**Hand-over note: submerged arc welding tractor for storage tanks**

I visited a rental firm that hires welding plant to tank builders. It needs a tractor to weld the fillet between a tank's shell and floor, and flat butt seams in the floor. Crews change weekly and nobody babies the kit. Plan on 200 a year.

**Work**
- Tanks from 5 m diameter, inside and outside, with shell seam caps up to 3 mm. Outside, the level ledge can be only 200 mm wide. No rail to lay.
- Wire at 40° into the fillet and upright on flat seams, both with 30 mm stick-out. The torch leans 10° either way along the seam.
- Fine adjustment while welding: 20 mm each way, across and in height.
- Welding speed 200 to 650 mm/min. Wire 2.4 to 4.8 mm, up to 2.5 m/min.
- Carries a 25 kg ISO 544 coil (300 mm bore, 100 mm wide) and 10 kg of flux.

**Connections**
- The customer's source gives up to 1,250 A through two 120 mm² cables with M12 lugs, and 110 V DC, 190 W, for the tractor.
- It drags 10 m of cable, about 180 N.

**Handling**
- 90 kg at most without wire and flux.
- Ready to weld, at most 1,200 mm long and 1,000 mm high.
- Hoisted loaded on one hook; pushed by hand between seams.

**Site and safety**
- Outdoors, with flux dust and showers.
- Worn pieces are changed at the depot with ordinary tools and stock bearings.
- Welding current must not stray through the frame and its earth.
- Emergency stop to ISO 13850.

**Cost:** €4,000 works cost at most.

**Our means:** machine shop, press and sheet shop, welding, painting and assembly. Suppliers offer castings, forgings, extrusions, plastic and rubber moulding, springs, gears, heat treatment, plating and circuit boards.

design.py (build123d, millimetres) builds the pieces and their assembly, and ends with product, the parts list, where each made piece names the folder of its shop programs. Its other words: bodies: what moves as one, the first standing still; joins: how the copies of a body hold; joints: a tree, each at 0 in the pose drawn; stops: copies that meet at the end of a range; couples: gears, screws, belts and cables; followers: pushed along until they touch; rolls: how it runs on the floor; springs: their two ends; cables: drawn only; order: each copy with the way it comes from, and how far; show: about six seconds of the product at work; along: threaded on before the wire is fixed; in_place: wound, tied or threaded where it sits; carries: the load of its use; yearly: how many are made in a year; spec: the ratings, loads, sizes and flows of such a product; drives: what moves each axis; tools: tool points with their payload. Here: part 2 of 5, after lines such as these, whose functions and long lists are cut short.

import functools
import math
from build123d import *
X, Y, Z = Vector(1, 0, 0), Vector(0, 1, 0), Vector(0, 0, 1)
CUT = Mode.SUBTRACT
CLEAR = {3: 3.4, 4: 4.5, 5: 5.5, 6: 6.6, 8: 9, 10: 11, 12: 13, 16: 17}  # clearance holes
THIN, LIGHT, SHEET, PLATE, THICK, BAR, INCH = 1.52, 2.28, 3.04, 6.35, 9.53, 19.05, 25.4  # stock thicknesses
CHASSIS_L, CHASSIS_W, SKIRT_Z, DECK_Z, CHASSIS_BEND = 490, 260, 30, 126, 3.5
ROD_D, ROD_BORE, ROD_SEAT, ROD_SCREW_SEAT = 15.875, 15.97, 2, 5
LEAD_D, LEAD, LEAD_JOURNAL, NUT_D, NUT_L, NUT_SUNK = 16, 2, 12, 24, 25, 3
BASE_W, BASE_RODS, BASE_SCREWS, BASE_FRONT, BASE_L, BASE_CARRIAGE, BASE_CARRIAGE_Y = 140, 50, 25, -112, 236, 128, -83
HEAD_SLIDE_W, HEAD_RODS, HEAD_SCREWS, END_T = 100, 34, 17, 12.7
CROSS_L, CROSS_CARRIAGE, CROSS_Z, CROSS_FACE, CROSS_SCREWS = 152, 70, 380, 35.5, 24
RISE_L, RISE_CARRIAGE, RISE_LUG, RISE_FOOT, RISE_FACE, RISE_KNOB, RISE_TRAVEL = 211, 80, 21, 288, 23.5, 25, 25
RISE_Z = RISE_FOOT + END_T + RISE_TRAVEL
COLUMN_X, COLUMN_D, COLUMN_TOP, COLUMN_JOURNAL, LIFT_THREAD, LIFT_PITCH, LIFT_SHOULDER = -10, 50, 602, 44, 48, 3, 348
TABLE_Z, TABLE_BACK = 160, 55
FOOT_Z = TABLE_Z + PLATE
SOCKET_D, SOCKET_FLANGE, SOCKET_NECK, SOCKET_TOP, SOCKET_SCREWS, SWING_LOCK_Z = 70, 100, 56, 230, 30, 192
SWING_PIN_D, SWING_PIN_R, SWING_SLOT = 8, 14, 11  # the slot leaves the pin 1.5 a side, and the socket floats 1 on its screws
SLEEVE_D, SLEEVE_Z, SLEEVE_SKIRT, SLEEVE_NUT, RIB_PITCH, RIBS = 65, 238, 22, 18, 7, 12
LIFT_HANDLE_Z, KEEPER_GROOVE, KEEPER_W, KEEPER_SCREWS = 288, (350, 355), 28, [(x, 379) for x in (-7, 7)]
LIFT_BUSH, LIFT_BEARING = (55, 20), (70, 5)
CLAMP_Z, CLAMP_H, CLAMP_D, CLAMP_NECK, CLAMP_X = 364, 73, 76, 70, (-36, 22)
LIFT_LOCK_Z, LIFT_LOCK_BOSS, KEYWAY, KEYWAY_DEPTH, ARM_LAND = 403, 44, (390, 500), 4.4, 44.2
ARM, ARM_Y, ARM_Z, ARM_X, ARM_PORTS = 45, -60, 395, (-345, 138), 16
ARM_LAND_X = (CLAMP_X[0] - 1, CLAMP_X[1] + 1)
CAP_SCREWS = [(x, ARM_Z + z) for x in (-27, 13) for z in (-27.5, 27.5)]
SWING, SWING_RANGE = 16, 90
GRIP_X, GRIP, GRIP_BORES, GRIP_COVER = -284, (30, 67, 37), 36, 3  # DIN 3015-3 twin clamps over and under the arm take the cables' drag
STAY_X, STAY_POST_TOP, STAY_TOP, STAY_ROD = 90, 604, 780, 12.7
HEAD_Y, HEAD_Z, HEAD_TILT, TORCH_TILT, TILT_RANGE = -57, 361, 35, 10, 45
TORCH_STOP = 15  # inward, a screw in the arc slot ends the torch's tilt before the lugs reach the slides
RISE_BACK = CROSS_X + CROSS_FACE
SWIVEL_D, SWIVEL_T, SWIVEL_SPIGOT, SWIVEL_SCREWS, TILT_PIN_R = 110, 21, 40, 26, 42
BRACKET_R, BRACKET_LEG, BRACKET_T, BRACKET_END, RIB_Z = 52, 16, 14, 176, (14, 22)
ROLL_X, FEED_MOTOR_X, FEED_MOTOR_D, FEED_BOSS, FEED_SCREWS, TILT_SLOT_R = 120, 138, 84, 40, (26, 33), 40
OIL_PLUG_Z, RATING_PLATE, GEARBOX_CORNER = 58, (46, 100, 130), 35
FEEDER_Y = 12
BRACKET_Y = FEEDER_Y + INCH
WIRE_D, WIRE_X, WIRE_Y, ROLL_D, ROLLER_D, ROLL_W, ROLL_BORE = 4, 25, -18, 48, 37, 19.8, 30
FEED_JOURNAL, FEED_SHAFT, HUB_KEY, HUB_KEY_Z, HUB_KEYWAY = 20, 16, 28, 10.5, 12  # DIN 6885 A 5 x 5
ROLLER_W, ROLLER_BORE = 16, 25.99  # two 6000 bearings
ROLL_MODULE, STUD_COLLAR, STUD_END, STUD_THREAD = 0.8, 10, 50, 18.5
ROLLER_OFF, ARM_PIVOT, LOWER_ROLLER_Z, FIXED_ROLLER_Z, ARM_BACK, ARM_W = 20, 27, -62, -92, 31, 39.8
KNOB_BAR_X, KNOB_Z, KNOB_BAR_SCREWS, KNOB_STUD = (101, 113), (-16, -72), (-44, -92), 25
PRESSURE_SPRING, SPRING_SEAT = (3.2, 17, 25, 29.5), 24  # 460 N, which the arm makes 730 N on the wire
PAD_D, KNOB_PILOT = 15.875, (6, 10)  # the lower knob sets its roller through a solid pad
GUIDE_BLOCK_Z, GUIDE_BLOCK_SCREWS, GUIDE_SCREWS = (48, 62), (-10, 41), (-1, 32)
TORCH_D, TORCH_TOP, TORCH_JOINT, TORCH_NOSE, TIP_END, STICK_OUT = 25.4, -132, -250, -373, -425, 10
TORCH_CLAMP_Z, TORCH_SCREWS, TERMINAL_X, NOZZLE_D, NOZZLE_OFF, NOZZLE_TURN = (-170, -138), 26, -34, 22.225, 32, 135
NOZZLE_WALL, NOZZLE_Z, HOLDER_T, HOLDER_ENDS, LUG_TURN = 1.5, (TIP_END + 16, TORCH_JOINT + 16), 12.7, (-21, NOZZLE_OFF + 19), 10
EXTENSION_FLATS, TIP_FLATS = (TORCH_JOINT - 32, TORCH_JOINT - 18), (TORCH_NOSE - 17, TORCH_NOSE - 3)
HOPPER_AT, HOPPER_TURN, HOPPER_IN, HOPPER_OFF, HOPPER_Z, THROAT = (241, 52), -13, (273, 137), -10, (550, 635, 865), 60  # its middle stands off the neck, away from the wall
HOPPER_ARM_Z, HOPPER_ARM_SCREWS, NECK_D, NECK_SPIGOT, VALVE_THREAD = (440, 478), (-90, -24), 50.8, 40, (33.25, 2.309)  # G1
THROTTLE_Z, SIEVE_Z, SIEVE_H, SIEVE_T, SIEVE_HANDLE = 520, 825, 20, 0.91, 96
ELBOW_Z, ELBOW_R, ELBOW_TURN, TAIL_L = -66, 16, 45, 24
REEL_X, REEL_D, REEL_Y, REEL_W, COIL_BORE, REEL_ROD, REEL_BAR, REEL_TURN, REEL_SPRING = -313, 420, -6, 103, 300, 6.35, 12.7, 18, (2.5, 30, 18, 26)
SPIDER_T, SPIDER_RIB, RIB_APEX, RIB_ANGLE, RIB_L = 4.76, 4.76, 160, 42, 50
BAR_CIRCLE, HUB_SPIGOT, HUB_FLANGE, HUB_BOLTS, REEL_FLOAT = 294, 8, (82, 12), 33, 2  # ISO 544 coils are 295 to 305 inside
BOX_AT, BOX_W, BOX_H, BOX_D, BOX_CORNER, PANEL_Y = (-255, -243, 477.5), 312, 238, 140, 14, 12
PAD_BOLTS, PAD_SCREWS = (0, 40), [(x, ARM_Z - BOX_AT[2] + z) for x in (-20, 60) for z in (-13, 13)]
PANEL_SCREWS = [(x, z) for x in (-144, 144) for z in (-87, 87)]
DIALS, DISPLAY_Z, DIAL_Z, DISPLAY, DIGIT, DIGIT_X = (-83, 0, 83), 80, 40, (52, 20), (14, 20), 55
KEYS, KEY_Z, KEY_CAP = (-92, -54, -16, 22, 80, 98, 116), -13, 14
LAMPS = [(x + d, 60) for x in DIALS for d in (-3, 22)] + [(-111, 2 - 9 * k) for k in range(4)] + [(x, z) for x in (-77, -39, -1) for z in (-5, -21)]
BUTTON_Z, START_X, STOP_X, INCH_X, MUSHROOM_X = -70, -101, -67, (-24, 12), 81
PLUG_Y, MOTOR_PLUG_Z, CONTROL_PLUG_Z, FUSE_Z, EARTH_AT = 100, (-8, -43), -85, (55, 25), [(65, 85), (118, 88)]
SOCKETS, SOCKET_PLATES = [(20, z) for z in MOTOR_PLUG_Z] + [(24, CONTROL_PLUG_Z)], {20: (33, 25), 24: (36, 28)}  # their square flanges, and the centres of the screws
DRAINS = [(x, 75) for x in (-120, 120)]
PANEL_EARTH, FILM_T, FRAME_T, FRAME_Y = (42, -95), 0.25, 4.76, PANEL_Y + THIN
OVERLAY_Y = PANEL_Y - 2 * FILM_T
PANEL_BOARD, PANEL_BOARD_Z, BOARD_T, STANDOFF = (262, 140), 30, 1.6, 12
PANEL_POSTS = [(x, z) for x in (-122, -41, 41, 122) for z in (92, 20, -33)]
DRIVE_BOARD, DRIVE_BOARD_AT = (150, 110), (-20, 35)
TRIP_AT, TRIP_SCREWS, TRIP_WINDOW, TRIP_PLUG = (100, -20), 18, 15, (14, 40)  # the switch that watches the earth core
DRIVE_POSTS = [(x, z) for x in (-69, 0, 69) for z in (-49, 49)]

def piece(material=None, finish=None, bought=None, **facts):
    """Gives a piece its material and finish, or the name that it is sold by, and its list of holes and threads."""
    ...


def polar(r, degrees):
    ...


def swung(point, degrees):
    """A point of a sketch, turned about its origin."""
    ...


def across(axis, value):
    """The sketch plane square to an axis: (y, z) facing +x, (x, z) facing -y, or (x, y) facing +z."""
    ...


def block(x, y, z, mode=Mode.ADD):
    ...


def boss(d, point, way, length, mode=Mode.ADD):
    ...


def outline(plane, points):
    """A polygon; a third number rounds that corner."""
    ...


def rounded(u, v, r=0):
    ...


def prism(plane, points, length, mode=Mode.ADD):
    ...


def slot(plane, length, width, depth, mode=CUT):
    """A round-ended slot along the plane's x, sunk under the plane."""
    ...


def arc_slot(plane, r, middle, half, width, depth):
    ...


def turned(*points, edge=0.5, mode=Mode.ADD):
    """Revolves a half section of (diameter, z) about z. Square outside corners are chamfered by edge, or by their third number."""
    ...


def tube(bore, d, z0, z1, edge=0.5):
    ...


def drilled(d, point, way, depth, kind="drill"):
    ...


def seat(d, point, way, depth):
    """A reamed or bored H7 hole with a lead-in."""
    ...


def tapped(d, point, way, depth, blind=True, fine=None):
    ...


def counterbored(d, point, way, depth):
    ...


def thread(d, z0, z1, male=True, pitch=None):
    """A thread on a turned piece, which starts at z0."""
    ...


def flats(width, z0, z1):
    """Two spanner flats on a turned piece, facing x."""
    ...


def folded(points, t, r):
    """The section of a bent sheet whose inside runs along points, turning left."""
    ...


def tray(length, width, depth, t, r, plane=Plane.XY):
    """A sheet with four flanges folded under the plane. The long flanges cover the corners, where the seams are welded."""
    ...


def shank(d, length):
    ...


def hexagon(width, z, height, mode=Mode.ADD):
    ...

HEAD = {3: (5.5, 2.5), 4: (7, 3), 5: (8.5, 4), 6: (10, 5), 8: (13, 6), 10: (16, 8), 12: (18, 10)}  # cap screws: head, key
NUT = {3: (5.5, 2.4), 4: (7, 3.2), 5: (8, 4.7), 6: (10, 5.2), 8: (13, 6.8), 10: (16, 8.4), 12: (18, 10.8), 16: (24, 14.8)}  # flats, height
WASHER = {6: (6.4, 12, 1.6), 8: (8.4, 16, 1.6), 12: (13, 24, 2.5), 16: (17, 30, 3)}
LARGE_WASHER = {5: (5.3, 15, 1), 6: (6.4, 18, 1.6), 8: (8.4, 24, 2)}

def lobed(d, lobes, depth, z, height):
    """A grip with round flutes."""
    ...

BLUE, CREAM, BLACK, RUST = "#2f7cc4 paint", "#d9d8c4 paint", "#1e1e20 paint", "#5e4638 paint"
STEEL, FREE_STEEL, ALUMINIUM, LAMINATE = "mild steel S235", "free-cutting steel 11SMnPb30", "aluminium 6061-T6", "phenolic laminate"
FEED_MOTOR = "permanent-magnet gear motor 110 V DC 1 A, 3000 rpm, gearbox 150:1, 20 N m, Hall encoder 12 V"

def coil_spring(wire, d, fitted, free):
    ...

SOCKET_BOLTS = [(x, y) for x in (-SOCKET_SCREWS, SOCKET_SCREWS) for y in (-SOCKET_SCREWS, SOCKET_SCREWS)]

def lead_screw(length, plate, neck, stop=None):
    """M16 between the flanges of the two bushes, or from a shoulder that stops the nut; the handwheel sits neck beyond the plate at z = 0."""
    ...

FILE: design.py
@piece("steel C45", "blackened steel")
def make_base_screw():
    return lead_screw(BASE_L, BAR, 1)


@piece("steel C45", "blackened steel")
def make_cross_screw():
    return lead_screw(CROSS_L, END_T, 1)


@piece("steel C45", "blackened steel")
def make_rise_screw():  # its shoulder ends the rise while the flux still falls to the nozzle
    return lead_screw(RISE_L, END_T, RISE_KNOB, RISE_FOOT + RISE_L - RISE_Z - RISE_TRAVEL - NUT_SUNK - NUT_L)


@piece("phosphor bronze", "bronze")
def make_slide_nut():
    with BuildPart() as nut:
        tube(0, NUT_D + 0.06, 0, NUT_L)
        tapped(16, (0, 0, NUT_L), -Z, NUT_L, False)
    return nut.part


# ---------------------------------------------------------------- column and arm: z from the floor, on the column's axis

@piece(STEEL, "#55504c paint")
def make_table():
    with BuildPart() as table:
        prism(across("z", 0), rounded((-BASE_W / 2, BASE_W / 2), (BASE_FRONT, TABLE_BACK), 4), PLATE)
        for x, y in SOCKET_BOLTS:
            boss(CLEAR[8], (x, y, 0), Z, PLATE, CUT)
        play = 2 * math.degrees(math.asin((SWING_SLOT - SWING_PIN_D) / 4 / SWING_PIN_R))
        arc_slot(across("z", PLATE), SWING_PIN_R, 0, SWING_RANGE - play, SWING_SLOT, PLATE)  # ends the swing
    return table.part


@piece(STEEL, "#55504c paint")
def make_column_socket():
    shoulder = SOCKET_TOP - SLEEVE_SKIRT - 1
    with BuildPart() as socket:
        turned((COLUMN_JOURNAL, FOOT_Z), (SOCKET_FLANGE, FOOT_Z), (SOCKET_FLANGE, FOOT_Z + 10), (SOCKET_D, FOOT_Z + 10), (SOCKET_D, shoulder), (SOCKET_NECK, shoulder),
               (SOCKET_NECK, SOCKET_TOP), (COLUMN_JOURNAL, SOCKET_TOP), edge=1)
        for x, y in SOCKET_BOLTS:
            drilled(CLEAR[8], (x, y, FOOT_Z + 10), -Z, 10)
        tapped(12, (0, SOCKET_D / 2, SWING_LOCK_Z), -Y, 16, False)
        tapped(10, (-SOCKET_D / 2, 0, SWING_LOCK_Z), X, 15, False)  # keeps the column in when it is hoisted with the lock loose
    return socket.part


@piece("steel C45", "chrome")
def make_column():
    journal, start = COLUMN_JOURNAL - 0.06, SOCKET_TOP + 1
    with BuildPart() as column:
        turned((0, FOOT_Z), (journal, FOOT_Z), (journal, SWING_LOCK_Z - 4.2), (36, SWING_LOCK_Z - 4.2), (36, SWING_LOCK_Z + 4.2), (journal, SWING_LOCK_Z + 4.2),
               (journal, start), (LIFT_THREAD, start, 1.4), (LIFT_THREAD, LIFT_SHOULDER - 6), (43, LIFT_SHOULDER - 6), (43, LIFT_SHOULDER), (COLUMN_D, LIFT_SHOULDER),
               (COLUMN_D, COLUMN_TOP, 1.5), (0, COLUMN_TOP), edge=1)
        thread(LIFT_THREAD, start, LIFT_SHOULDER - 6, pitch=LIFT_PITCH)
        tapped(16, (0, 0, COLUMN_TOP), -Z, 31)
        drilled(SWING_PIN_D - 0.02, (SWING_PIN_R, 0, FOOT_Z), Z, 14, "seat")
        slot(Plane((0, COLUMN_D / 2, sum(KEYWAY) / 2), Z, Y), KEYWAY[1] - KEYWAY[0], 8.1, KEYWAY_DEPTH)  # the lift lock runs here
    return column.part


@piece(FREE_STEEL, "#5a5654 paint")
def make_lift_sleeve():  # its skirt keeps flux off the thread
    height, wide, skirt = CLAMP_Z - SLEEVE_Z, COLUMN_D + 0.7, SOCKET_NECK + 2
    grooves = [(5 + k * RIB_PITCH, 7.5 + k * RIB_PITCH) for k in range(RIBS)] + [[z - SLEEVE_Z for z in KEEPER_GROOVE]]
    ribs = [p for low, top in grooves for p in ((SLEEVE_D, low), (SLEEVE_D - 5, low), (SLEEVE_D - 5, top), (SLEEVE_D, top))]
    with BuildPart() as sleeve:
        turned((LIFT_THREAD, 0), (skirt, 0), (skirt, -SLEEVE_SKIRT), (SLEEVE_D, -SLEEVE_SKIRT), *ribs, (SLEEVE_D, height), (wide, height), (wide, SLEEVE_NUT), (LIFT_THREAD, SLEEVE_NUT), edge=0)
        thread(LIFT_THREAD, 0, SLEEVE_NUT, False, LIFT_PITCH)
        tapped(8, (0, SLEEVE_D / 2, LIFT_HANDLE_Z - SLEEVE_Z), -Y, 9, False)
    return sleeve.part


@piece("steel", "black plastic", "ball handle 25, stem 12 x 40, stud M8 x 7, with locking patch", grams=45)
def make_lift_handle():  # low on the sleeve, where a hand goes round under the arm and inside the reel
    with BuildPart() as handle:
        shank(8, 7)
        tube(0, 12, 0, 40)
        with Locations((0, 0, 48)):
            Sphere(12.5)
        thread(8, 0, -7)
    return handle.part


@piece("bearing steel 100Cr6", "steel", "needle thrust bearing AXK 5070 with two washers AS 5070")
def make_lift_bearing(height):
    with BuildPart() as ring:
        tube(COLUMN_D + 0.2, LIFT_BEARING[0], 0, height, 0)
    return ring.part


@piece("steel", "tin", "wrapped composite bush 50 x 55 x 20, PTFE lined")
def make_lift_bush():
    with BuildPart() as bush:
        tube(COLUMN_D + 0.08, LIFT_BUSH[0] + 0.05, 0, LIFT_BUSH[1], 0.6)
    return bush.part


@piece(STEEL, "#55504c paint")
def make_lift_keeper():  # runs in the sleeve's top groove, so that the sleeve draws the arm down as well
    lip, top = KEEPER_GROOVE[1] - 1, KEEPER_SCREWS[0][1] + 8
    with BuildPart() as keeper:
        prism(across("x", -KEEPER_W / 2), folded([(SLEEVE_D / 2 - 2, lip), (LIFT_LOCK_BOSS, lip), (LIFT_LOCK_BOSS, top)], SHEET, CHASSIS_BEND), KEEPER_W)
        for x, z in KEEPER_SCREWS:
            boss(CLEAR[5], (x, LIFT_LOCK_BOSS, z), Y, SHEET, CUT)
    return keeper.part


@piece(ALUMINIUM, "#d6cdc2 paint")
def make_arm_clamp():
    front, top, half = ARM_Y - ARM / 2 + 1, CLAMP_Z + CLAMP_H, ARM_LAND / 2 + 0.05
    with BuildPart() as clamp:
        with BuildSketch(across("z", CLAMP_Z - 2)) as plan:
            Circle(CLAMP_D / 2)
            with Locations((sum(CLAMP_X) / 2, front / 2)):
                Rectangle(CLAMP_X[1] - CLAMP_X[0], -front)
            with Locations((0, LIFT_LOCK_BOSS / 2)):
                Rectangle(KEEPER_W, LIFT_LOCK_BOSS)
            fillet([v for v in plan.vertices() if front + 1 < v.Y and abs(v.Y) > 1 and abs(math.hypot(v.X, v.Y) - CLAMP_D / 2) < 0.01], 10)
        extrude(amount=CLAMP_H + 2)
        with BuildSketch(across("z", top - 9)):  # the round sleeve stands above the block
            Rectangle(200, 200)
            Circle(CLAMP_NECK / 2, mode=CUT)
        extrude(amount=9, mode=CUT)
        drilled(LIFT_BEARING[0] + 1, (0, 0, CLAMP_Z - 2), Z, LIFT_BEARING[1] + 2, "pocket")
        seat(LIFT_BUSH[0], (0, 0, top), -Z, CLAMP_H - LIFT_BEARING[1])
        block((-60, 60), (front, ARM_Y + ARM / 2), (ARM_Z - half, ARM_Z + half), CUT)
        for x, z in KEEPER_SCREWS:
            tapped(5, (x, LIFT_LOCK_BOSS, z), -Y, 10.5)
        for x, z in CAP_SCREWS:
            tapped(5, (x, front, z), Y, 14)
        tapped(12, (0, LIFT_LOCK_BOSS, LIFT_LOCK_Z), -Y, 21, False)
    return clamp.part


@piece(STEEL, "#d6cdc2 paint")
def make_arm_cap():
    with BuildPart() as cap:
        prism(across("y", 0), rounded(CLAMP_X, (CLAMP_Z - 4, CLAMP_Z + CLAMP_H - 7), 2), 4.76)
        for x, z in CAP_SCREWS:
            boss(CLEAR[5], (x, 0, z), -Y, 4.76, CUT)
    return cap.part


def arm_section():
    """A hollow square with two grooves in each face and a screw port in each corner."""
    half, quarter = ARM / 2, lambda points: [(*swung(p[:2], 90 * k), *p[2:]) for k in range(4) for p in points]
    grooves = [p for v in (-8, 8) for p in ((half, v - 2.5, 0.5), (half - 2, v - 1.5, 0.5), (half - 2, v + 1.5, 0.5), (half, v + 2.5, 0.5))]
    return quarter(grooves + [(half, half, 2)]), quarter([(half - 5, -10, 1), (half - 5, 10, 1), (10, 10, 4)])


@piece("aluminium 6063-T6", "#e2e0d8 paint")
def make_arm():
    outer, inner = arm_section()
    with BuildPart() as arm:
        prism(across("x", ARM_X[0]), outer, ARM_X[1] - ARM_X[0])
        prism(across("x", ARM_X[0]), inner, ARM_X[1] - ARM_X[0], CUT)
        for y in (-ARM_PORTS, ARM_PORTS):
            for z in (-ARM_PORTS, ARM_PORTS):
                boss(5, (ARM_X[0], y, z), X, ARM_X[1] - ARM_X[0], CUT)
                tapped(6, (ARM_X[1], y, z), -X, 18)
        for side in (-1, 1):  # milled lands fit the clamp, whatever size the extrusion comes in
            block(ARM_LAND_X, (-ARM, ARM), (side * ARM_LAND / 2, side * ARM), CUT)
        drilled(16.5, (REEL_X, -ARM / 2, 0), Y, ARM)
        for x in PAD_BOLTS:
            drilled(CLEAR[8], (BOX_AT[0] + x, -ARM / 2, 0), Y, ARM)
        drilled(12.5, (STAY_X, 0, ARM / 2), -Z, ARM)
        drilled(CLEAR[8], (GRIP_X, 0, ARM / 2), -Z, ARM)
    return arm.part


@piece("PP", "black plastic", "half of a twin clamp DIN 3015-3, size 3, with ribbed inserts for {} and {} mm", grams=18)
def make_cable_clamp(*bores):
    length, width, height = GRIP
    with BuildPart() as half:
        prism(across("z", 0), rounded((-length / 2, length / 2), (-width / 2, width / 2), 2), height / 2)
        for side, d in zip((-1, 1), bores):
            boss(d, (-length / 2, side * GRIP_BORES / 2, 0), X, length, CUT)
        boss(CLEAR[8], (0, 0, 0), Z, height / 2, CUT)
    return half.part


@piece("steel", "zinc steel", "cover plate for a twin clamp DIN 3015-3, size 3")
def make_clamp_cover():
    length, width, _ = GRIP
    with BuildPart() as cover:
        prism(across("z", 0), rounded((-length / 2, length / 2), (1 - width / 2, width / 2 - 1), 3), GRIP_COVER)
        boss(CLEAR[8], (0, 0, 0), Z, GRIP_COVER, CUT)
    return cover.part


STAY_FOOT = ARM_Z + ARM / 2 + WASHER[12][2] + NUT[12][1]


@piece(FREE_STEEL, BLACK)
def make_stay_post():
    top = STAY_POST_TOP
    with BuildPart() as post:
        turned((0, STAY_FOOT), (22.225, STAY_FOOT), (22.225, top), (STAY_ROD + 0.1, top), (STAY_ROD + 0.1, top - 60), (0, top - 60))
        tapped(12, (0, 0, STAY_FOOT), Z, 23)
        tapped(4, (-11.2, 0, top - 30), X, 7, False)
    return post.part


@piece(FREE_STEEL, BLACK)
def make_stay_rod():
    foot = STAY_POST_TOP - 50
    with BuildPart() as rod:
        turned((0, foot), (STAY_ROD, foot), (STAY_ROD, STAY_TOP - 22), (10.04, STAY_TOP - 22), (10.04, STAY_TOP - 9), (0, STAY_TOP - 9))
    return rod.part


@piece(FREE_STEEL, BLACK)
def make_stay_head():
    with BuildPart() as head:
        turned((10, -22), (22.225, -22), (22.225, 9, 2), (0, 9), (0, -7.5), (10, -7.5))
        tapped(8, (-11.2, 0, 0), X, 22.4, False)
    return head.part


# ---------------------------------------------------------------- head: x from the swivel face along the arm

SWIVEL_BOLTS = [(x, y) for x in (-HEAD_SCREWS, HEAD_SCREWS) for y in (-SWIVEL_SCREWS, SWIVEL_SCREWS)]
FEED_BOLTS = [(FEED_MOTOR_X + x, z) for x in (-FEED_SCREWS[0], FEED_SCREWS[0]) for z in (-FEED_SCREWS[1], FEED_SCREWS[1])]
TORCH_STOP_X, TORCH_STOP_Z = polar(TILT_SLOT_R, 180 + TILT_RANGE - TORCH_STOP - 0.3)
PALE = "#d8cfc6 paint"


@piece(ALUMINIUM, PALE)
def make_swivel_flange():
    spigot = SWIVEL_SPIGOT - 0.06
    with BuildPart() as flange:
        turned((0, 0), (SWIVEL_D, 0), (SWIVEL_D, SWIVEL_T), (spigot, SWIVEL_T), (spigot, SWIVEL_T + 5), (0, SWIVEL_T + 5), edge=1)
        tapped(12, (0, 0, SWIVEL_T + 5), -Z, SWIVEL_T + 5, False)
        for x, y in SWIVEL_BOLTS:
            counterbored(6, (x, y, SWIVEL_T), -Z, SWIVEL_T)
        drilled(5.98, (-TILT_PIN_R, 0, SWIVEL_T), -Z, 11, "seat")
    return flange.part


@piece(ALUMINIUM, PALE)
def make_head_bracket():
    inner, back = SWIVEL_T + BRACKET_LEG, BRACKET_Y + BRACKET_T
    with BuildPart() as bracket:
        prism(across("z", -BRACKET_R), [(SWIVEL_T, -BRACKET_R), (inner, -BRACKET_R), (inner, BRACKET_Y, 10), (BRACKET_END, BRACKET_Y), (BRACKET_END, back), (SWIVEL_T, back, 5)], 2 * BRACKET_R)
        prism(across("z", RIB_Z[0]), [(inner - 1, -22), (inner, -22), (inner, -12, 10), (inner + 15, BRACKET_Y, 10), (inner + 45, BRACKET_Y), (inner + 45, BRACKET_Y + 1), (inner - 1, BRACKET_Y + 1)], RIB_Z[1] - RIB_Z[0])
        with BuildSketch(across("x", 0)):
            Circle(BRACKET_R)
            with Locations((BRACKET_R, 0)):
                Rectangle(2 * BRACKET_R, 2 * BRACKET_R)
        extrude(amount=BRACKET_END, mode=Mode.INTERSECT)
        prism(across("y", back), [(0, -BRACKET_R), (BRACKET_END, -BRACKET_R, 10), (BRACKET_END, BRACKET_R, 10), (0, BRACKET_R)], back + BRACKET_R, Mode.INTERSECT)
        seat(SWIVEL_SPIGOT, (SWIVEL_T, 0, 0), X, 5.5)
        drilled(12.5, (SWIVEL_T, 0, 0), X, BRACKET_LEG)
        arc_slot(across("x", SWIVEL_T + 5.5), TILT_PIN_R, 180, TILT_RANGE - 0.4, 6.6, 5.5)  # ends the tilt
        seat(FEED_BOSS, (ROLL_X, BRACKET_Y, 0), Y, BRACKET_T)
        for x, z in FEED_BOLTS:
            counterbored(6, (x, BRACKET_Y, z), Y, BRACKET_T)
        tapped(8, (ROLL_X - TILT_SLOT_R, BRACKET_Y, 0), Y, BRACKET_T, False)
        tapped(5, (ROLL_X + TORCH_STOP_X, BRACKET_Y, TORCH_STOP_Z), Y, BRACKET_T, False)
    return bracket.part


@piece("steel", "#2c2c30 paint", FEED_MOTOR, grams=3900)
def make_feed_motor():
    half, offset = FEED_MOTOR_D / 2, ROLL_X - FEED_MOTOR_X
    with BuildPart() as motor:
        turned((0, 8), (72, 8), (72, 24), (FEED_MOTOR_D - 4, 24), (FEED_MOTOR_D - 4, 95), (FEED_MOTOR_D + 2, 95), (FEED_MOTOR_D + 2, 135, 2), (FEED_MOTOR_D - 4, 135), (FEED_MOTOR_D - 4, 178, 5), (0, 178), edge=1)
        prism(across("z", 0), rounded((-half, half), (-half, half), 8), 8)
        for z in (22, 28):
            prism(across("z", z), rounded((-half, half), (-half, half), 8), 5)
        for k in range(4):
            boss(10, (*polar(49, 45 + 90 * k), 15), Z, 22)
        for x, z in FEED_BOLTS:
            tapped(6, (x - FEED_MOTOR_X, z, 0), Z, 8, False)
        boss(12, (0, 1 - half, OIL_PLUG_Z), Y, 4)
        tapped(5, (0, 1 - half, OIL_PLUG_Z), Y, 8)
        boss(FEED_BOSS - 0.05, (offset, 0, 0), -Z, BRACKET_T + INCH - 1)
        boss(FEED_JOURNAL + 0.1, (offset, 0, 0), -Z, BRACKET_T + INCH, CUT)
    return motor.part


@piece("steel", "zinc steel", FEED_MOTOR)
def make_gearbox_screw():  # the heads of the screws that close the gearbox
    with BuildPart() as screw:
        tube(0, HEAD[5][0], 0, 5)
        hexagon(HEAD[5][1], 2.25, 5, CUT)
    return screw.part


@piece("aluminium", "aluminium", "self-adhesive rating plate 46 x 30")
def make_rating_plate():
    width, low, top = RATING_PLATE
    with BuildPart() as plate:
        tube(FEED_MOTOR_D + 2, FEED_MOTOR_D + 2.8, low, top, 0)
        prism(across("y", 0), rounded((-width / 2, width / 2), (low, top), 2), FEED_MOTOR_D, Mode.INTERSECT)
    return plate.part


# Feeder and torch: origin on the feed roll's axis, z up along the wire. Round pieces have z toward the operator.
HUB_Z = 1.5 - FEEDER_Y
HUB_L = ROLL_W / 2 - WIRE_Y - HUB_Z - 0.3


@piece("steel", "steel", FEED_MOTOR)
def make_feed_motor_shaft():  # the roll's pinch and pull bend it by 67 MPa at its shoulder
    low, top, d = -BRACKET_Y - BRACKET_T, HUB_Z + HUB_L - 1, FEED_SHAFT - 0.02
    with BuildPart() as shaft:
        turned((0, low), (FEED_JOURNAL, low), (FEED_JOURNAL, HUB_Z), (d, HUB_Z), (d, top), (10, top), (10, top + 20), (0, top + 20), edge=0.3)
        fillet(shaft.edges().filter_by(GeomType.CIRCLE).filter_by_position(Axis.Z, HUB_Z, HUB_Z).sort_by(SortBy.RADIUS)[0], 0.5)
        thread(10, top + 20, top)
        slot(Plane((d / 2 + 2, 0, HUB_KEY_Z), Z, X), HUB_KEY, 5, 5)
    return shaft.part


@piece(LAMINATE, "#9c7448 plastic")
def make_roll_hub():  # insulates the live roll from the motor; the two keys lie on opposite sides
    shoulder = HUB_L + 0.3 - ROLL_W
    with BuildPart() as hub:
        turned((FEED_SHAFT, 0), (44, 0), (44, shoulder), (ROLL_BORE - 0.04, shoulder), (ROLL_BORE - 0.04, HUB_L), (FEED_SHAFT, HUB_L))
        prism(across("z", 0), rounded((0, HUB_KEYWAY), (-2.5, 2.5), 2), HUB_L, CUT)  # milled, so deeper than its key
        slot(Plane((-ROLL_BORE / 2 - 2, 0, shoulder + ROLL_W / 2), Z, -X), 12, 5, 5)
    return hub.part


def grooved(bore, d, width, centre, angle):
    """A roll with a V groove that holds the wire's axis at the radius centre. It grips wire from 2.4 to 4.8."""
    slope = math.tan(math.radians(angle / 2))
    apex = centre - WIRE_D / 2 / math.sin(math.radians(angle / 2))
    mouth, floor = (d / 2 - apex) * slope, 2 * apex + 1.1 / slope
    with BuildPart() as roll:
        turned((bore, -width / 2), (d, -width / 2), (d, -mouth), (floor, -0.55, 0), (floor, 0.55, 0), (d, mouth), (d, width / 2), (bore, width / 2))
    return roll.part


def gear_outline(module, teeth):
    """Involute teeth, with one tooth on +x."""
    pressure, pitch_r = math.radians(20), module * teeth / 2
    base, tip, root = pitch_r * math.cos(pressure), pitch_r + module, pitch_r - 1.25 * module
    involute = lambda a: math.tan(a) - a
    half = lambda r: math.degrees(math.pi / 2 / teeth + involute(pressure) - involute(math.acos(base / r)))
    with BuildSketch() as gear:
        with BuildLine():
            for k in range(teeth):
                middle = 360 * k / teeth
                up, down = ([polar(r, middle + side * half(r)) for r in (root, pitch_r, tip)] for side in (-1, 1))
                Spline(*up)
                Line(up[-1], down[-1])
                Spline(*down[::-1])
                Line(down[0], polar(root, middle + 360 / teeth - half(root)))
        make_face()
    return gear.sketch.face()


ROLL_TEETH = round(ROLL_D / ROLL_MODULE) - 2


def feed_roll_blank():
    return grooved(ROLL_BORE, ROLL_D, ROLL_W, WIRE_X, 90)


@piece("case-hardening steel 16MnCr5", "brass")
def make_feed_roll():
    blank, teeth = feed_roll_blank(), gear_outline(ROLL_MODULE, ROLL_TEETH)
    with BuildPart() as roll:
        extrude(teeth, amount=ROLL_W / 2, both=True)  # the teeth cross the groove and bite the wire
        add(blank, mode=Mode.INTERSECT)
        block((0, ROLL_BORE / 2 + 2.3), (-2.5, 2.5), (-ROLL_W, ROLL_W), CUT)
    return roll.part


@piece(LAMINATE, "#c9a27c plastic")
def make_roll_washer():
    with BuildPart() as washer:
        tube(10.2, 38, 0, 5)
    return washer.part


@piece("case-hardening steel 16MnCr5", "blackened steel")
def make_wire_roller():
    return grooved(ROLLER_BORE, ROLLER_D, ROLLER_W, ROLLER_OFF, 120)


@piece("steel C45", "blackened steel")
def make_pivot_stud():  # its collar spreads the load on the laminate
    with BuildPart() as stud:
        turned((0, -STUD_THREAD), (8, -STUD_THREAD, 0.9), (8, -2.5), (6.2, -2.5), (6.2, 0), (22.225, 0), (22.225, STUD_COLLAR), (9.98, STUD_COLLAR), (9.98, STUD_END), (0, STUD_END))
        thread(8, -STUD_THREAD, -2.5)
        tapped(5, (0, 0, STUD_END), -Z, 11)
        flats(19, 0, STUD_COLLAR)
    return stud.part


def level(x, z):
    """A point that is given square to the head bracket, on the feeder plate."""
    return swung((x, z), -TORCH_TILT)


PIVOTS = [(WIRE_X + ROLLER_OFF, ARM_PIVOT), (WIRE_X + ROLLER_OFF, LOWER_ROLLER_Z - ARM_PIVOT), (WIRE_X - ROLLER_OFF, FIXED_ROLLER_Z)]
BAR_BOLTS = [(sum(KNOB_BAR_X) / 2, z) for z in KNOB_BAR_SCREWS]
TORCH_BOLTS = [(WIRE_X + x, sum(TORCH_CLAMP_Z) / 2) for x in (-13, 13)]
SADDLE_BOLTS = [(WIRE_X + x, z) for x in (-TORCH_SCREWS, TORCH_SCREWS) for z in (TORCH_CLAMP_Z[0] + 8, TORCH_CLAMP_Z[1] - 8)]


@piece(LAMINATE, "#34302e plastic")
def make_feeder_plate():  # insulates the torch and the rollers from the frame
    right, low, top = KNOB_BAR_X[1], TORCH_CLAMP_Z[0] - 2, GUIDE_BLOCK_Z[1]
    shape = [(*level(-18, top), 3), (-54, 38, 30), (-54, -44, 34), (-12, -58, 8), (-12, low, 5), (64, low, 5), (64, -108, 8), (right, -104, 5), (right, 14, 10), (68, 24, 8), (*level(49, top), 3)]
    with BuildPart() as plate:
        prism(across("y", BRACKET_Y), shape, INCH)
        seat(FEED_BOSS + 0.05, (0, FEEDER_Y, 0), Y, INCH)
        arc_slot(across("y", FEEDER_Y), TILT_SLOT_R, 180, TILT_RANGE - 1.4, CLEAR[8] + 1, INCH)
        for x, z in PIVOTS:
            tapped(8, (x, FEEDER_Y, z), Y, STUD_THREAD + 2)
        for x, z in BAR_BOLTS + TORCH_BOLTS:
            drilled(CLEAR[6], (x, FEEDER_Y, z), Y, INCH)
        for x in GUIDE_BLOCK_SCREWS:
            u, v = level(x, sum(GUIDE_BLOCK_Z) / 2)
            tapped(5, (u, FEEDER_Y, v), Y, 16)
    return plate.part


def roller_arm(nose):
    """A fork that swings on a stud and reaches nose beyond its roller."""
    prism(across("y", ARM_W / 2), [(-12, -nose, 2), (ARM_BACK, -nose, 2), (ARM_BACK, ARM_PIVOT + 10, 30), (-12, ARM_PIVOT + 10, 10)], ARM_W)
    block((-12, 21), (-ROLL_W / 2 - 0.2, ROLL_W / 2 + 0.2), (-nose, ARM_PIVOT + 10), CUT)
    for z in (0, ARM_PIVOT):
        seat(10.03, (0, -ARM_W / 2, z), Y, ARM_W)


@piece(STEEL, "#a39682 paint")
def make_pressure_arm():
    with BuildPart() as arm:
        roller_arm(28)
        drilled(PRESSURE_SPRING[1] + 1.5, (ARM_BACK, 0, KNOB_Z[0]), -X, ARM_BACK - SPRING_SEAT, "flat")
    return arm.part


@piece(STEEL, "#a39682 paint")
def make_straightener_arm():  # the wire and its own weight hold it against the pad
    with BuildPart() as arm:
        roller_arm(24)
    return arm.part


PAD_L = SPRING_SEAT + PRESSURE_SPRING[2] + LARGE_WASHER[6][2] - ARM_BACK


@piece("steel C45", "zinc steel")
def make_thrust_pad():  # bears on the shoulder of the knob's stud; retaining compound keeps it on the steel pilot
    bore, floor = KNOB_PILOT[0] + 0.1, PAD_L - KNOB_PILOT[1] - 1.5
    with BuildPart() as pad:
        turned((0, 0), (4, 0), (PAD_D, 2.5), (PAD_D, PAD_L), (bore, PAD_L), (bore, floor), (0, floor))
    return pad.part


@piece(STEEL, "#34302e paint")
def make_knob_bar():
    with BuildPart() as bar:
        block(KNOB_BAR_X, (WIRE_Y - 12, FEEDER_Y), (-102, 2))
        for z in KNOB_Z:
            tapped(10, (KNOB_BAR_X[1], WIRE_Y, z), -X, KNOB_BAR_X[1] - KNOB_BAR_X[0], False)
        for x, z in BAR_BOLTS:
            tapped(6, (x, FEEDER_Y, z), -Y, 12)
    return bar.part


@piece("bakelite", "black plastic", "fluted knob 45, stud M10 x 25 with pilot 6 x 10")
def make_pressure_knob():
    pilot, length = KNOB_PILOT
    with BuildPart() as knob:
        turned((0, -KNOB_STUD - length), (pilot, -KNOB_STUD - length), (pilot, -KNOB_STUD), (10, -KNOB_STUD, 0), (10, 0), (20, 0), (22, 6), (0, 6))
        lobed(45, 12, 2, 6, 20)
        turned((0, 26), (39, 26), (35, 28), (0, 28), edge=0)
        thread(10, 0, -KNOB_STUD)
    return knob.part


@piece("spring steel", "zinc steel")
def make_pressure_spring():
    return coil_spring(*PRESSURE_SPRING)


@piece(LAMINATE, "#34302e plastic")
def make_wire_guide_block():
    with BuildPart() as guide:
        block((-17, 48), (-13, FEEDER_Y), GUIDE_BLOCK_Z)
        for x in GUIDE_BLOCK_SCREWS:
            drilled(CLEAR[5], (x, -13, sum(GUIDE_BLOCK_Z) / 2), Y, 13 + FEEDER_Y)
        for x in GUIDE_SCREWS:
            tapped(6, (x, -4, GUIDE_BLOCK_Z[1]), -Z, GUIDE_BLOCK_Z[1] - GUIDE_BLOCK_Z[0], False)
    return guide.part


@piece(STEEL, "#4a484c paint")
def make_wire_guide():
    with BuildPart() as guide:
        prism(across("z", 0), [(-14, -38, 6), (45, -38, 6), (45, 24, 3), (-14, 24, 3)], LIGHT)
        slot(Plane((15, WIRE_Y, LIGHT), X, Z), 32, 6, LIGHT)
        for x in GUIDE_SCREWS:
            boss(CLEAR[6], (x, -4, 0), Z, LIGHT, CUT)
    return guide.part

@piece("copper", "copper")
def make_torch_clamp():
    split, (low, top) = WIRE_Y + 0.4, TORCH_CLAMP_Z
    with BuildPart() as clamp:
        prism(across("z", low), [(TERMINAL_X - 16, split), (60, split), (60, FEEDER_Y), (-10, FEEDER_Y), (-10, split + 10, 7), (TERMINAL_X - 16, split + 10)], top - low)
        with BuildSketch(across("y", FEEDER_Y)):  # the terminal's round end clears the slides at full tilt
            with Locations((TERMINAL_X, (low + top) / 2)):
                Circle((top - low) / 2)
                Rectangle(100, top - low, align=(Align.MIN, Align.CENTER))
        extrude(amount=FEEDER_Y - split, mode=Mode.INTERSECT)
        boss(TORCH_D, (WIRE_X, WIRE_Y, low), Z, top - low, CUT)
        drilled(CLEAR[12], (TERMINAL_X, split, (low + top) / 2), Y, 10)
        for x, z in SADDLE_BOLTS:
            tapped(6, (x, split, z), Y, 13)
        for x, z in TORCH_BOLTS:
            tapped(6, (x, FEEDER_Y, z), -Y, 11.5)
    return clamp.part


@piece("copper", "copper")
def make_torch_saddle():
    low, top = TORCH_CLAMP_Z
    with BuildPart() as saddle:
        with BuildSketch(Plane((WIRE_X, WIRE_Y, low), X, Z)) as section:
            Circle(TORCH_D / 2 + 5)
            with Locations((0, -4)):
                Rectangle(2 * TORCH_SCREWS + 14, 8)
            fillet([v for v in section.vertices() if abs(v.Y + 8) < 0.01 and abs(v.X) < TORCH_SCREWS], 6.5)
            Circle(TORCH_D / 2, mode=CUT)
            with Locations((0, 19.6)):
                Rectangle(80, 40, mode=CUT)
        extrude(amount=top - low)
        for x, z in SADDLE_BOLTS:
            drilled(CLEAR[6], (x, WIRE_Y - 8, z), Y, 7.6)
    return saddle.part


@piece("copper", "copper")
def make_torch_tube():
    with BuildPart() as torch:
        tube(10, TORCH_D, TORCH_JOINT, TORCH_TOP)
        tapped(16, (0, 0, TORCH_JOINT), Z, 23)
        boss(12, (0, 0, TORCH_TOP), -Z, 12, CUT)
    return torch.part


@piece("brass C360", "brass")
def make_wire_inlet():
    with BuildPart() as inlet:
        turned((5.5, -10), (12.04, -10), (12.04, 0), (BAR, 0), (BAR, 6), (10, 6), (5.5, 3.75))
    return inlet.part


@piece("brass C360", "brass")
def make_torch_extension():
    top = TORCH_JOINT + 19
    with BuildPart() as extension:
        turned((8.5, TORCH_NOSE), (20, TORCH_NOSE), (TORCH_D, TORCH_NOSE + 8), (TORCH_D, TORCH_JOINT), (13, TORCH_JOINT), (13, TORCH_JOINT + 4),
               (16, TORCH_JOINT + 4), (16, top, 1.3), (12, top), (8.5, top - 1.75))
        thread(16, top, TORCH_JOINT + 4)
        tapped(12, (0, 0, TORCH_NOSE), Z, 20)
        flats(22, *EXTENSION_FLATS)
    return extension.part


@piece("copper", "copper")
def make_contact_tip():  # bored for 4 mm wire; each size of wire has its own tip
    top = TORCH_NOSE + 17
    with BuildPart() as tip:
        turned((4.3, TIP_END), (11, TIP_END), (ROD_D, TIP_END + 26), (ROD_D, TORCH_NOSE), (9.4, TORCH_NOSE), (9.4, TORCH_NOSE + 3.5), (12, TORCH_NOSE + 3.5), (12, top, 1.2), (8.4, top), (4.3, top - 2.05), edge=0.4)
        thread(12, top, TORCH_NOSE + 3.5)
        flats(13, *TIP_FLATS)
    return tip.part


@piece(LAMINATE, "#d9c3ae plastic")
def make_nozzle_holder():  # insulates the flux nozzle from the torch
    with BuildPart() as holder:
        slot(Plane((sum(HOLDER_ENDS) / 2, 0, HOLDER_T), X, Z), HOLDER_ENDS[1] - HOLDER_ENDS[0], 36, HOLDER_T, Mode.ADD)
        drilled(25.5, (0, 0, HOLDER_T), -Z, HOLDER_T, "pocket")
        drilled(22.5, (NOZZLE_OFF, 0, HOLDER_T), -Z, HOLDER_T, "pocket")
        for x, way in zip(HOLDER_ENDS, (X, -X)):
            tapped(5, (x, 0, HOLDER_T / 2), way, 9, False)
    return holder.part


@piece("stainless steel 304", "stainless steel")
def make_flux_nozzle():
    with BuildPart() as nozzle:
        tube(NOZZLE_D - 2 * NOZZLE_WALL, NOZZLE_D, *NOZZLE_Z, 0)
    return nozzle.part


@piece("copper", "tin", "tubular cable lug 120 mm2, M12")
def make_cable_lug():
    with BuildPart() as lug:
        prism(across("z", 0), rounded((-13, 24), (-13, 13), 6), 4)
        boss(20, (20, 0, 10), X, 34)
        prism(across("y", 8), [(14, 2), (21, 2), (21, 14)], 16)
        boss(15, (26, 0, 10), X, 28, CUT)
        boss(CLEAR[12], (0, 0, 0), Z, 4, CUT)
    return lug.part


@piece("rubber EPDM", "#85888a rubber", "insulating boot for a 120 mm2 lug, adhesive-lined, 1 kV")
def make_lug_boot():
    with BuildPart() as boot:
        turned((20.1, 24.5), (26, 24.5), (26, 62), (23, 80), (20.1, 80), edge=0.8)
    return boot.part


@piece("mild steel", "copper", "welding wire 4 mm, copper-coated")
def make_wire():
    with BuildPart() as wire:
        boss(WIRE_D, (0, 0, TIP_END - STICK_OUT), Z, 75 + STICK_OUT - TIP_END)
    return wire.part


# ---------------------------------------------------------------- hopper: origin under its neck

HOPPER_BLUE = "#1f78c8 paint"
HOPPER_ARM_END, STOP_BOLTS = HEAD_Y - HEAD_SLIDE_W / 2, [(RISE_BACK - INCH / 2, sum(HOPPER_ARM_Z) / 2 + z) for z in (-12, 12)]


def hopper_wall(width, reach, off=0):
    """One wall, reach from the neck's axis and with its middle off to one side, with its slope to the throat; the four meet edge to edge and are welded at the corners."""
    low, knee, top = HOPPER_Z
    slope = Vector(0, THROAT / 2 - reach, low - knee)
    down = slope.normalized()
    run = slope.length + THIN * down.Y / -down.Z
    end = Vector(0, reach, knee) + down * run
    with BuildPart() as wall:
        prism(across("x", off + 0.3 - width / 2), folded([(end.Y, end.Z), (reach, knee), (reach, top)], THIN, THIN), width - 0.6)
        face = Plane(Vector(0, reach, knee) - X.cross(down) * 3, X, X.cross(down))
        for side in (-1, 1):
            half = width / 2 + side * off
            rate = (half - THROAT / 2) / slope.length
            edge = lambda s: (side * (half - 0.3 - rate * s), s)
            prism(face, [(side * width, 1), edge(1), edge(run + 1), (side * width, run + 1)], 6, CUT)
    return wall.part


@piece(STEEL, HOPPER_BLUE)
def make_hopper_back():  # toward the tank's wall
    return hopper_wall(HOPPER_IN[0], HOPPER_IN[1] / 2 + HOPPER_OFF)


@piece(STEEL, HOPPER_BLUE)
def make_hopper_front():
    return hopper_wall(HOPPER_IN[0], HOPPER_IN[1] / 2 - HOPPER_OFF)


@piece(STEEL, HOPPER_BLUE)
def make_hopper_left_side():
    return hopper_wall(HOPPER_IN[1], HOPPER_IN[0] / 2, HOPPER_OFF)


@piece(STEEL, HOPPER_BLUE)
def make_hopper_right_side():
    return hopper_wall(HOPPER_IN[1], HOPPER_IN[0] / 2, -HOPPER_OFF)


@piece(STEEL, HOPPER_BLUE)
def make_hopper_floor():
    half = THROAT / 2 + 6
    with BuildPart() as floor:
        prism(across("z", HOPPER_Z[0] - SHEET), rounded((-half, half), (-half, half), 3), SHEET)
        boss(44.3, (0, 0, HOPPER_Z[0]), -Z, SHEET, CUT)
    return floor.part


@piece(STEEL, "#1c56b0 paint")
def make_hopper_neck():
    (foot, shoulder), top, (pipe, pitch) = HOPPER_ARM_Z, HOPPER_Z[0], VALVE_THREAD
    with BuildPart() as neck:
        turned((25, foot - 20), (pipe, foot - 20, 1.5), (pipe, foot - 6), (29.5, foot - 6), (29.5, foot - 1), (NECK_SPIGOT - 0.1, foot - 1), (NECK_SPIGOT - 0.1, shoulder), (NECK_D, shoulder),
               (NECK_D, top - SHEET), (44, top - SHEET), (44, top), (40, top), (25, top - 13))
        thread(pipe, foot - 20, foot - 6, pitch=pitch)
        tapped(10, (NECK_D / 2, 0, THROTTLE_Z), -X, 15, False)  # a bolt throttles the flux
    return neck.part


@piece(STEEL, HOPPER_BLUE)
def make_sieve_ledge():
    with BuildPart() as ledge:
        prism(across("z", SIEVE_Z - SHEET), [(-50, HOPPER_IN[0] / 2), (-50, HOPPER_IN[0] / 2 - 12, 3), (50, HOPPER_IN[0] / 2 - 12, 3), (50, HOPPER_IN[0] / 2)], SHEET)
    return ledge.part


@piece("stainless steel 304", "stainless steel")
def make_sieve():  # a tray in the mouth, which keeps slag out of the hose
    with BuildPart() as sieve:
        tray(HOPPER_IN[0] - 4, HOPPER_IN[1] - 4, SIEVE_H, SIEVE_T, 1, Plane((0, 0, 0), X, -Z))
        with BuildSketch():
            with GridLocations(10, 56, 24, 2):
                SlotOverall(40, 5, rotation=90)
            with GridLocations(SIEVE_HANDLE, 1, 2, 1):
                Circle(CLEAR[4] / 2)
        extrude(amount=SIEVE_T, mode=CUT)
    return sieve.part


@piece("stainless steel 304", "stainless steel", "bow handle 8 round, 96 centres, 36 high, tapped M4")
def make_sieve_handle():
    half = SIEVE_HANDLE / 2
    with BuildPart() as handle:
        with BuildLine() as path:
            FilletPolyline((-half, 0, 0), (-half, 0, 32), (half, 0, 32), (half, 0, 0), radius=10)
        with BuildSketch(Plane((-half, 0, 0))):
            Circle(4)
        sweep(path=path.line)
        for x in (-half, half):
            tapped(4, (x, 0, 0), Z, 9)
    return handle.part


@piece(ALUMINIUM, "#6b6460 paint")
def make_hopper_arm():
    (low, top), (x, y), back = HOPPER_ARM_Z, HOPPER_AT, RISE_BACK - INCH
    with BuildPart() as arm:
        prism(across("z", low), [(back, HOPPER_ARM_END, 2), (RISE_BACK, HOPPER_ARM_END), (RISE_BACK, y - 30, 16), (x + 30, y - 30, 29), (x + 30, y + 30, 29), (back, y + 30, 40)], top - low)
        seat(NECK_SPIGOT, (x, y, top), -Z, top - low)
        for v in HOPPER_ARM_SCREWS:
            drilled(CLEAR[8], (back, v, (low + top) / 2), X, INCH)
        tapped(8, (x + 30, y, (low + top) / 2), -X, 12, False)
        for u, z in STOP_BOLTS:
            tapped(6, (u, HOPPER_ARM_END, z), Y, 13)
    return arm.part


@piece(STEEL, "#55524f paint")
def make_hopper_arm_stop():  # bears on the edge of the slide's back plate
    with BuildPart() as stop:
        prism(across("y", HOPPER_ARM_END), rounded((RISE_BACK - INCH, RISE_BACK + 5), (HOPPER_ARM_Z[0] - 2, HOPPER_ARM_Z[1] + 2), 2), SHEET)
        for x, z in STOP_BOLTS:
            boss(CLEAR[6], (x, HOPPER_ARM_END, z), -Y, SHEET, CUT)
    return stop.part


VALVE = "ball valve DN20, G1 socket to 22 mm hose tail at 45 degrees"
TAIL_WAY = (-Z).rotate(Axis.Y, -ELBOW_TURN)
ELBOW = Vector(0, 0, ELBOW_Z - ELBOW_R * math.tan(math.radians(ELBOW_TURN / 2)))
TAIL_END = ELBOW + TAIL_WAY * (TAIL_L + ELBOW_Z - ELBOW.Z)


@piece("PVC", "#123fa8 plastic", VALVE, grams=140)
def make_flux_valve():
    with BuildPart() as valve:
        turned((VALVE_THREAD[0], 0), (46, 0), (46, -20), (52, -26), (52, -50), (44, -58), (44, ELBOW_Z), (18, ELBOW_Z, 0), (18, -21), (VALVE_THREAD[0], -21), edge=0.8)
        with BuildLine() as path:
            FilletPolyline((0, 0, ELBOW_Z + 1), ELBOW, TAIL_END, radius=ELBOW_R)
        with BuildSketch(across("z", ELBOW_Z + 1)):
            Circle(22.5 / 2)
            Circle(18 / 2, mode=CUT)
        sweep(path=path.line)
        thread(VALVE_THREAD[0], 0, -21, False, VALVE_THREAD[1])
        boss(22, (15, 0, -38), X, 17)
        boss(10.1, (20, 0, -38), X, 12, CUT)
        boss(14.1, (19.9, 0, -38), X, 3.2, CUT)
    return valve.part


@piece("PVC", "#123fa8 plastic", VALVE, grams=25)
def make_flux_valve_handle():
    with BuildPart() as handle:
        boss(10, (20, 0, -38), X, 12)
        boss(14, (20, 0, -38), X, 3)  # the collar that keeps the stem in
        slot(Plane((42, 0, -38), Z, X), 52, 14, 10, Mode.ADD)
    return handle.part


# ---------------------------------------------------------------- reel: z along its spindle

BAR_R = BAR_CIRCLE / 2 - REEL_BAR / 2
COIL_SAG = math.sqrt(((COIL_BORE - REEL_BAR) / 2) ** 2 - BAR_R ** 2 / 2) - BAR_R / math.sqrt(2)  # the coil hangs on the two upper bars


@piece(STEEL, "zinc steel")
def make_reel_spider():
    r = REEL_D / 2 - REEL_ROD
    half = [(18, -18, 20), (150, -18, 20), (r + 8, -62), (r + 8, -34)]
    arm = half + [(170, 0, 7)] + [(p[0], -p[1], *p[2:]) for p in half[:0:-1]]
    with BuildPart() as spider:
        prism(across("z", 0), [(*swung(p[:2], 90 * k), *p[2:]) for k in range(4) for p in arm], SPIDER_T)
        boss(2 * r, (0, 0, 0), Z, SPIDER_T, Mode.INTERSECT)
        boss(38.3, (0, 0, 0), Z, SPIDER_T, CUT)
        for k in range(4):
            for radius in (HUB_BOLTS, BAR_R):
                boss(CLEAR[6], (*polar(radius, 90 * k), 0), Z, SPIDER_T, CUT)
    return spider.part


@piece(STEEL, "zinc steel")
def make_spider_rib():
    start, end = (Vector(polar(RIB_L, side * RIB_ANGLE)) for side in (-1, 1))
    with BuildPart() as rib:
        with BuildLine() as path:
            FilletPolyline(start, (0, 0), end, radius=2 * SPIDER_RIB)
        with BuildSketch(Plane(start, z_dir=start)):
            Circle(SPIDER_RIB / 2)
        sweep(path=path.line)
    return rib.part


@piece(STEEL, "zinc steel")
def make_reel_rim():
    with BuildPart() as rim:
        Torus((REEL_D - REEL_ROD) / 2, REEL_ROD / 2)
    return rim.part


@piece(FREE_STEEL, "zinc steel")
def make_reel_bar():
    with BuildPart() as bar:
        turned((0, 0), (REEL_BAR, 0), (REEL_BAR, REEL_W - 8), (REEL_BAR - 2.5, REEL_W), (0, REEL_W))  # the taper leads the coil on
        tapped(6, (0, 0, 0), Z, 15)
        tapped(6, (0, 0, REEL_W), -Z, 15)
    return bar.part


@piece("acetal (POM)", "black plastic")
def make_reel_hub():  # insulates the live reel; the front spider is bolted to its flange and carries the coil while the back one is off
    (flange, thickness), end = HUB_FLANGE, REEL_W + HUB_SPIGOT
    with BuildPart() as hub:
        turned((25, -HUB_SPIGOT), (38, -HUB_SPIGOT), (38, 0), (flange, 0), (flange, thickness), (50, thickness), (50, REEL_W), (38, REEL_W), (38, end), (25, end))
        for k in range(4):
            drilled(CLEAR[6], (*polar(HUB_BOLTS, 90 * k), thickness), -Z, thickness)
    return hub.part


REEL_FRONT = REEL_Y + SPIDER_T
REEL_BACK = REEL_FRONT + REEL_W
HUB_END = REEL_BACK + HUB_SPIGOT


@piece(FREE_STEEL, "zinc steel")
def make_reel_spindle():
    back, front, end = ARM_Y + ARM / 2, ARM_Y - ARM / 2, HUB_END - REEL_FLOAT
    with BuildPart() as spindle:
        turned((0, front - 20), (16, front - 20, 1.3), (16, front + 2), (13, front + 2), (13, front + 6), (16, front + 6), (16, back), (34.925, back), (34.925, REEL_FRONT - HUB_SPIGOT), (24.8, REEL_FRONT - HUB_SPIGOT),
               (24.8, end), (16, end), (16, end + 12), (13, end + 12), (13, end + 16), (16, end + 16), (16, end + 42, 1.3), (0, end + 42))
        thread(16, front - 20, front + 2)
        thread(16, end + 42, end + 16)
    return spindle.part


@piece(FREE_STEEL, "zinc steel")
def make_reel_stop_sleeve():  # the nut tightens on it, and its step leaves the hub room to grow against the spring
    step, length = 4 + 2 * REEL_FLOAT, 4 + REEL_FLOAT + REEL_SPRING[2]
    with BuildPart() as sleeve:
        turned((16.5, 0), (20.2, 0), (20.2, step), (24.5, step), (24.5, length), (16.5, length), edge=0.3)
    return sleeve.part


@piece("spring steel", "zinc steel")
def make_reel_spring():
    return coil_spring(*REEL_SPRING)


@piece("bakelite", "black plastic", "fluted hand nut 56, M16 through")
def make_reel_nut():
    with BuildPart() as nut:
        tube(0, 34, 0, 6)
        lobed(56, 7, 4, 6, 10)
        tapped(16, (0, 0, 0), Z, 16, False)
    return nut.part


@piece("mild steel", "#c08a78 paint", "coil of 4 mm welding wire, 25 kg, bore 300", prop=True, grams=25000)
def make_wire_coil():
    with BuildPart() as coil:
        with BuildSketch(Plane.XZ):
            with Locations((COIL_BORE / 2 + 23, 50)):
                Rectangle(44, 98)
            with Locations(*[(COIL_BORE / 2 + 45, 2 + WIRE_D * k) for k in range(25)], *[(COIL_BORE / 2 + 2 + 4.3 * k, z) for k in range(10) for z in (2, 98)]):
                Circle(1.95)
            with Locations((COIL_BORE / 2 + 1, 50)):
                Rectangle(2, 92)
        revolve(axis=Axis.Z)
    return coil.part


# ---------------------------------------------------------------- control box: origin in the middle of its mouth, y into the box

BOX_BLUE = "#24497a paint"
BOX_IN = (BOX_W / 2 - THIN, BOX_H / 2 - THIN)
SOCKET_HOLES = [(PLUG_Y + u * SOCKET_PLATES[d][1] / 2, z + v * SOCKET_PLATES[d][1] / 2) for d, z in SOCKETS for u in (-1, 1) for v in (-1, 1)]
TRIP_BOLTS = [(TRIP_AT[0] + x, TRIP_AT[1]) for x in (-TRIP_SCREWS, TRIP_SCREWS)]


def box_outline(gap=0):
    return rounded(*((gap - half, half - gap) for half in BOX_IN), BOX_CORNER - THIN - gap)


@piece(STEEL, BOX_BLUE)
def make_box_shell():
    w, h = BOX_IN
    with BuildPart() as shell:
        prism(across("y", BOX_D), folded([(0.1, -h), (w, -h), (w, h), (-w, h), (-w, -h), (-0.1, -h)], THIN, BOX_CORNER - THIN), BOX_D)  # the seam underneath is welded
        side = [(d + 0.2, PLUG_Y, z) for d, z in SOCKETS] + [(CLEAR[3], *p) for p in SOCKET_HOLES] + [(12.2, PLUG_Y, z) for z in FUSE_Z] + [(CLEAR[4], *p) for p in EARTH_AT]
        for d, y, z in side:
            boss(d, (w, y, z), X, THIN, CUT)
        for x, y in DRAINS:
            boss(4, (x, y, -h), -Z, THIN, CUT)
    return shell.part


DRIVE_BOLTS = [(DRIVE_BOARD_AT[0] + x, DRIVE_BOARD_AT[1] + z) for x, z in DRIVE_POSTS]


@piece(STEEL, BOX_BLUE)
def make_box_back():
    with BuildPart() as back:
        prism(across("y", BOX_D), box_outline(0.15), SHEET)
        for d, places in ((CLEAR[5], PAD_SCREWS), (4.2, DRIVE_BOLTS), (CLEAR[4], TRIP_BOLTS)):
            for x, z in places:
                boss(d, (x, BOX_D, z), -Y, SHEET, CUT)
    return back.part


@piece(STEEL, BOX_BLUE)
def make_panel_frame():  # the panel lies on it all round, which keeps flux out
    band, lobe = 10, 9
    with BuildPart() as frame:
        with BuildSketch(across("y", FRAME_Y + FRAME_T)):
            add(outline(Plane.XY, box_outline(0.15)))
            with BuildSketch(mode=CUT) as opening:
                RectangleRounded(2 * (BOX_IN[0] - band), 2 * (BOX_IN[1] - band), 6)
                with Locations(*PANEL_SCREWS):
                    Circle(lobe, mode=CUT)
                fillet([v for v in opening.vertices() if any(abs(math.dist((v.X, v.Y), p) - lobe) < 0.01 for p in PANEL_SCREWS) and abs(abs(v.X) - BOX_IN[0] + band) < 0.01], 3)
        extrude(amount=FRAME_T)
        for x, z in PANEL_SCREWS:
            tapped(4, (x, FRAME_Y, z), Y, FRAME_T, False)
    return frame.part


def panel_sheet(y, thickness, windows=True, posts=False):
    """The panel or a film on it, with holes for its screws, dials and buttons."""
    openings = [(x, DISPLAY_Z, *DISPLAY) for x in DIALS] + [(DIGIT_X, KEY_Z, *DIGIT)] + [(x, KEY_Z, KEY_CAP, KEY_CAP) for x in KEYS]
    buttons = [(16.2, START_X), (16.2, STOP_X), (22.3, MUSHROOM_X), *((12.2, x) for x in INCH_X)]
    holes = [(CLEAR[4], PANEL_SCREWS), (8, [(x, DIAL_Z) for x in DIALS])] + [(d, [(x, BUTTON_Z)]) for d, x in buttons]
    with BuildPart() as sheet:
        with BuildSketch(across("y", y + thickness)):
            RectangleRounded(2 * BOX_IN[0] - 1.2, 2 * BOX_IN[1] - 1.2, BOX_CORNER - 2)
            for x, z, w, h in openings * windows:
                with Locations((x, z)):
                    RectangleRounded(w + 0.6, h + 0.6, 0.8, mode=CUT)
            for d, places in holes + [(3.2, LAMPS)] * windows + [(4.2, PANEL_POSTS)] * posts:
                with Locations(*places):
                    Circle(d / 2, mode=CUT)
        extrude(amount=thickness)
    return sheet.part


@piece(STEEL, "#202226 paint")
def make_panel():
    return panel_sheet(PANEL_Y, THIN, posts=True)


@piece("PET", "clear")
def make_window_film():  # seals the whole front of the panel; the keys stand flush behind it, and a finger presses it onto its adhesive
    return panel_sheet(PANEL_Y - FILM_T, FILM_T, windows=False)


@piece("PET", "#202226 plastic")
def make_panel_overlay():  # takes the wear, and covers the heads of the standoffs
    return panel_sheet(OVERLAY_Y, FILM_T)


@piece(ALUMINIUM, "aluminium")
def make_box_pad():
    z, thickness = ARM_Z - BOX_AT[2], ARM_Y - ARM / 2 - BOX_AT[1] - BOX_D
    with BuildPart() as pad:
        block((-30, 70), (BOX_D, BOX_D + thickness), (z - ARM / 2, z + ARM / 2))
        for d, places in ((8, [(x, z) for x in PAD_BOLTS]), (5, PAD_SCREWS)):
            for u, v in places:
                tapped(d, (u, BOX_D, v), Y, thickness, False)
    return pad.part


def circuit_board(size, holes, lugs=()):
    with BuildPart() as board:
        with BuildSketch():
            Rectangle(*size)
            with Locations(*holes):
                Circle(1.6, mode=CUT)
            for lug in lugs:
                with Locations(lug):
                    Circle(1.3, mode=CUT)
        extrude(amount=BOARD_T)
    return board.part


@piece("FR4", "green plastic")
def make_panel_board():
    return circuit_board(PANEL_BOARD, [(x, z - PANEL_BOARD_Z) for x, z in PANEL_POSTS], [(x, DIAL_Z - PANEL_BOARD_Z + z) for x in DIALS for z in (-5.6, 5.6)])


@piece("FR4", "green plastic")
def make_drive_board():
    return circuit_board(DRIVE_BOARD, DRIVE_POSTS)


@piece("PA6", "black plastic", "DC current switch, 10 mm window, closes at 10 A within 20 ms, reed contact 24 V 0.5 A, M4 inserts", grams=45)
def make_earth_current_switch():  # stops the weld when stray welding current runs down the earth core
    with BuildPart() as switch:
        block((-TRIP_SCREWS - 5, TRIP_SCREWS + 5), (-10, 10), (0, 10))
        prism(across("y", 10), rounded((-12, 12), (0, 26), 4), 20)
        boss(10, (0, -10, TRIP_WINDOW), Y, 20, CUT)
        for x in (-TRIP_SCREWS, TRIP_SCREWS):
            tapped(4, (x, 0, 0), Z, 7)
    return switch.part


FACE_H = STANDOFF - 0.1  # of displays and keys, just behind the window film


@piece("PC", "#8e1616 plastic", "LED display module, {} digits, red, serial driver, 5 V 80 mA")
def make_display(digits, width, height):
    with BuildPart() as display:
        prism(across("z", 0), rounded((-width / 2, width / 2), (-height / 2, height / 2), 0.6), FACE_H)
        with BuildSketch(Plane.XY.offset(FACE_H)):
            with GridLocations(12.5, 1, digits, 1):
                Rectangle(8, 14)
                with Locations((0, 3.1), (0, -3.1)):
                    Rectangle(4.8, 4.6, mode=CUT)
        extrude(amount=-0.3, mode=CUT)
    return display.part
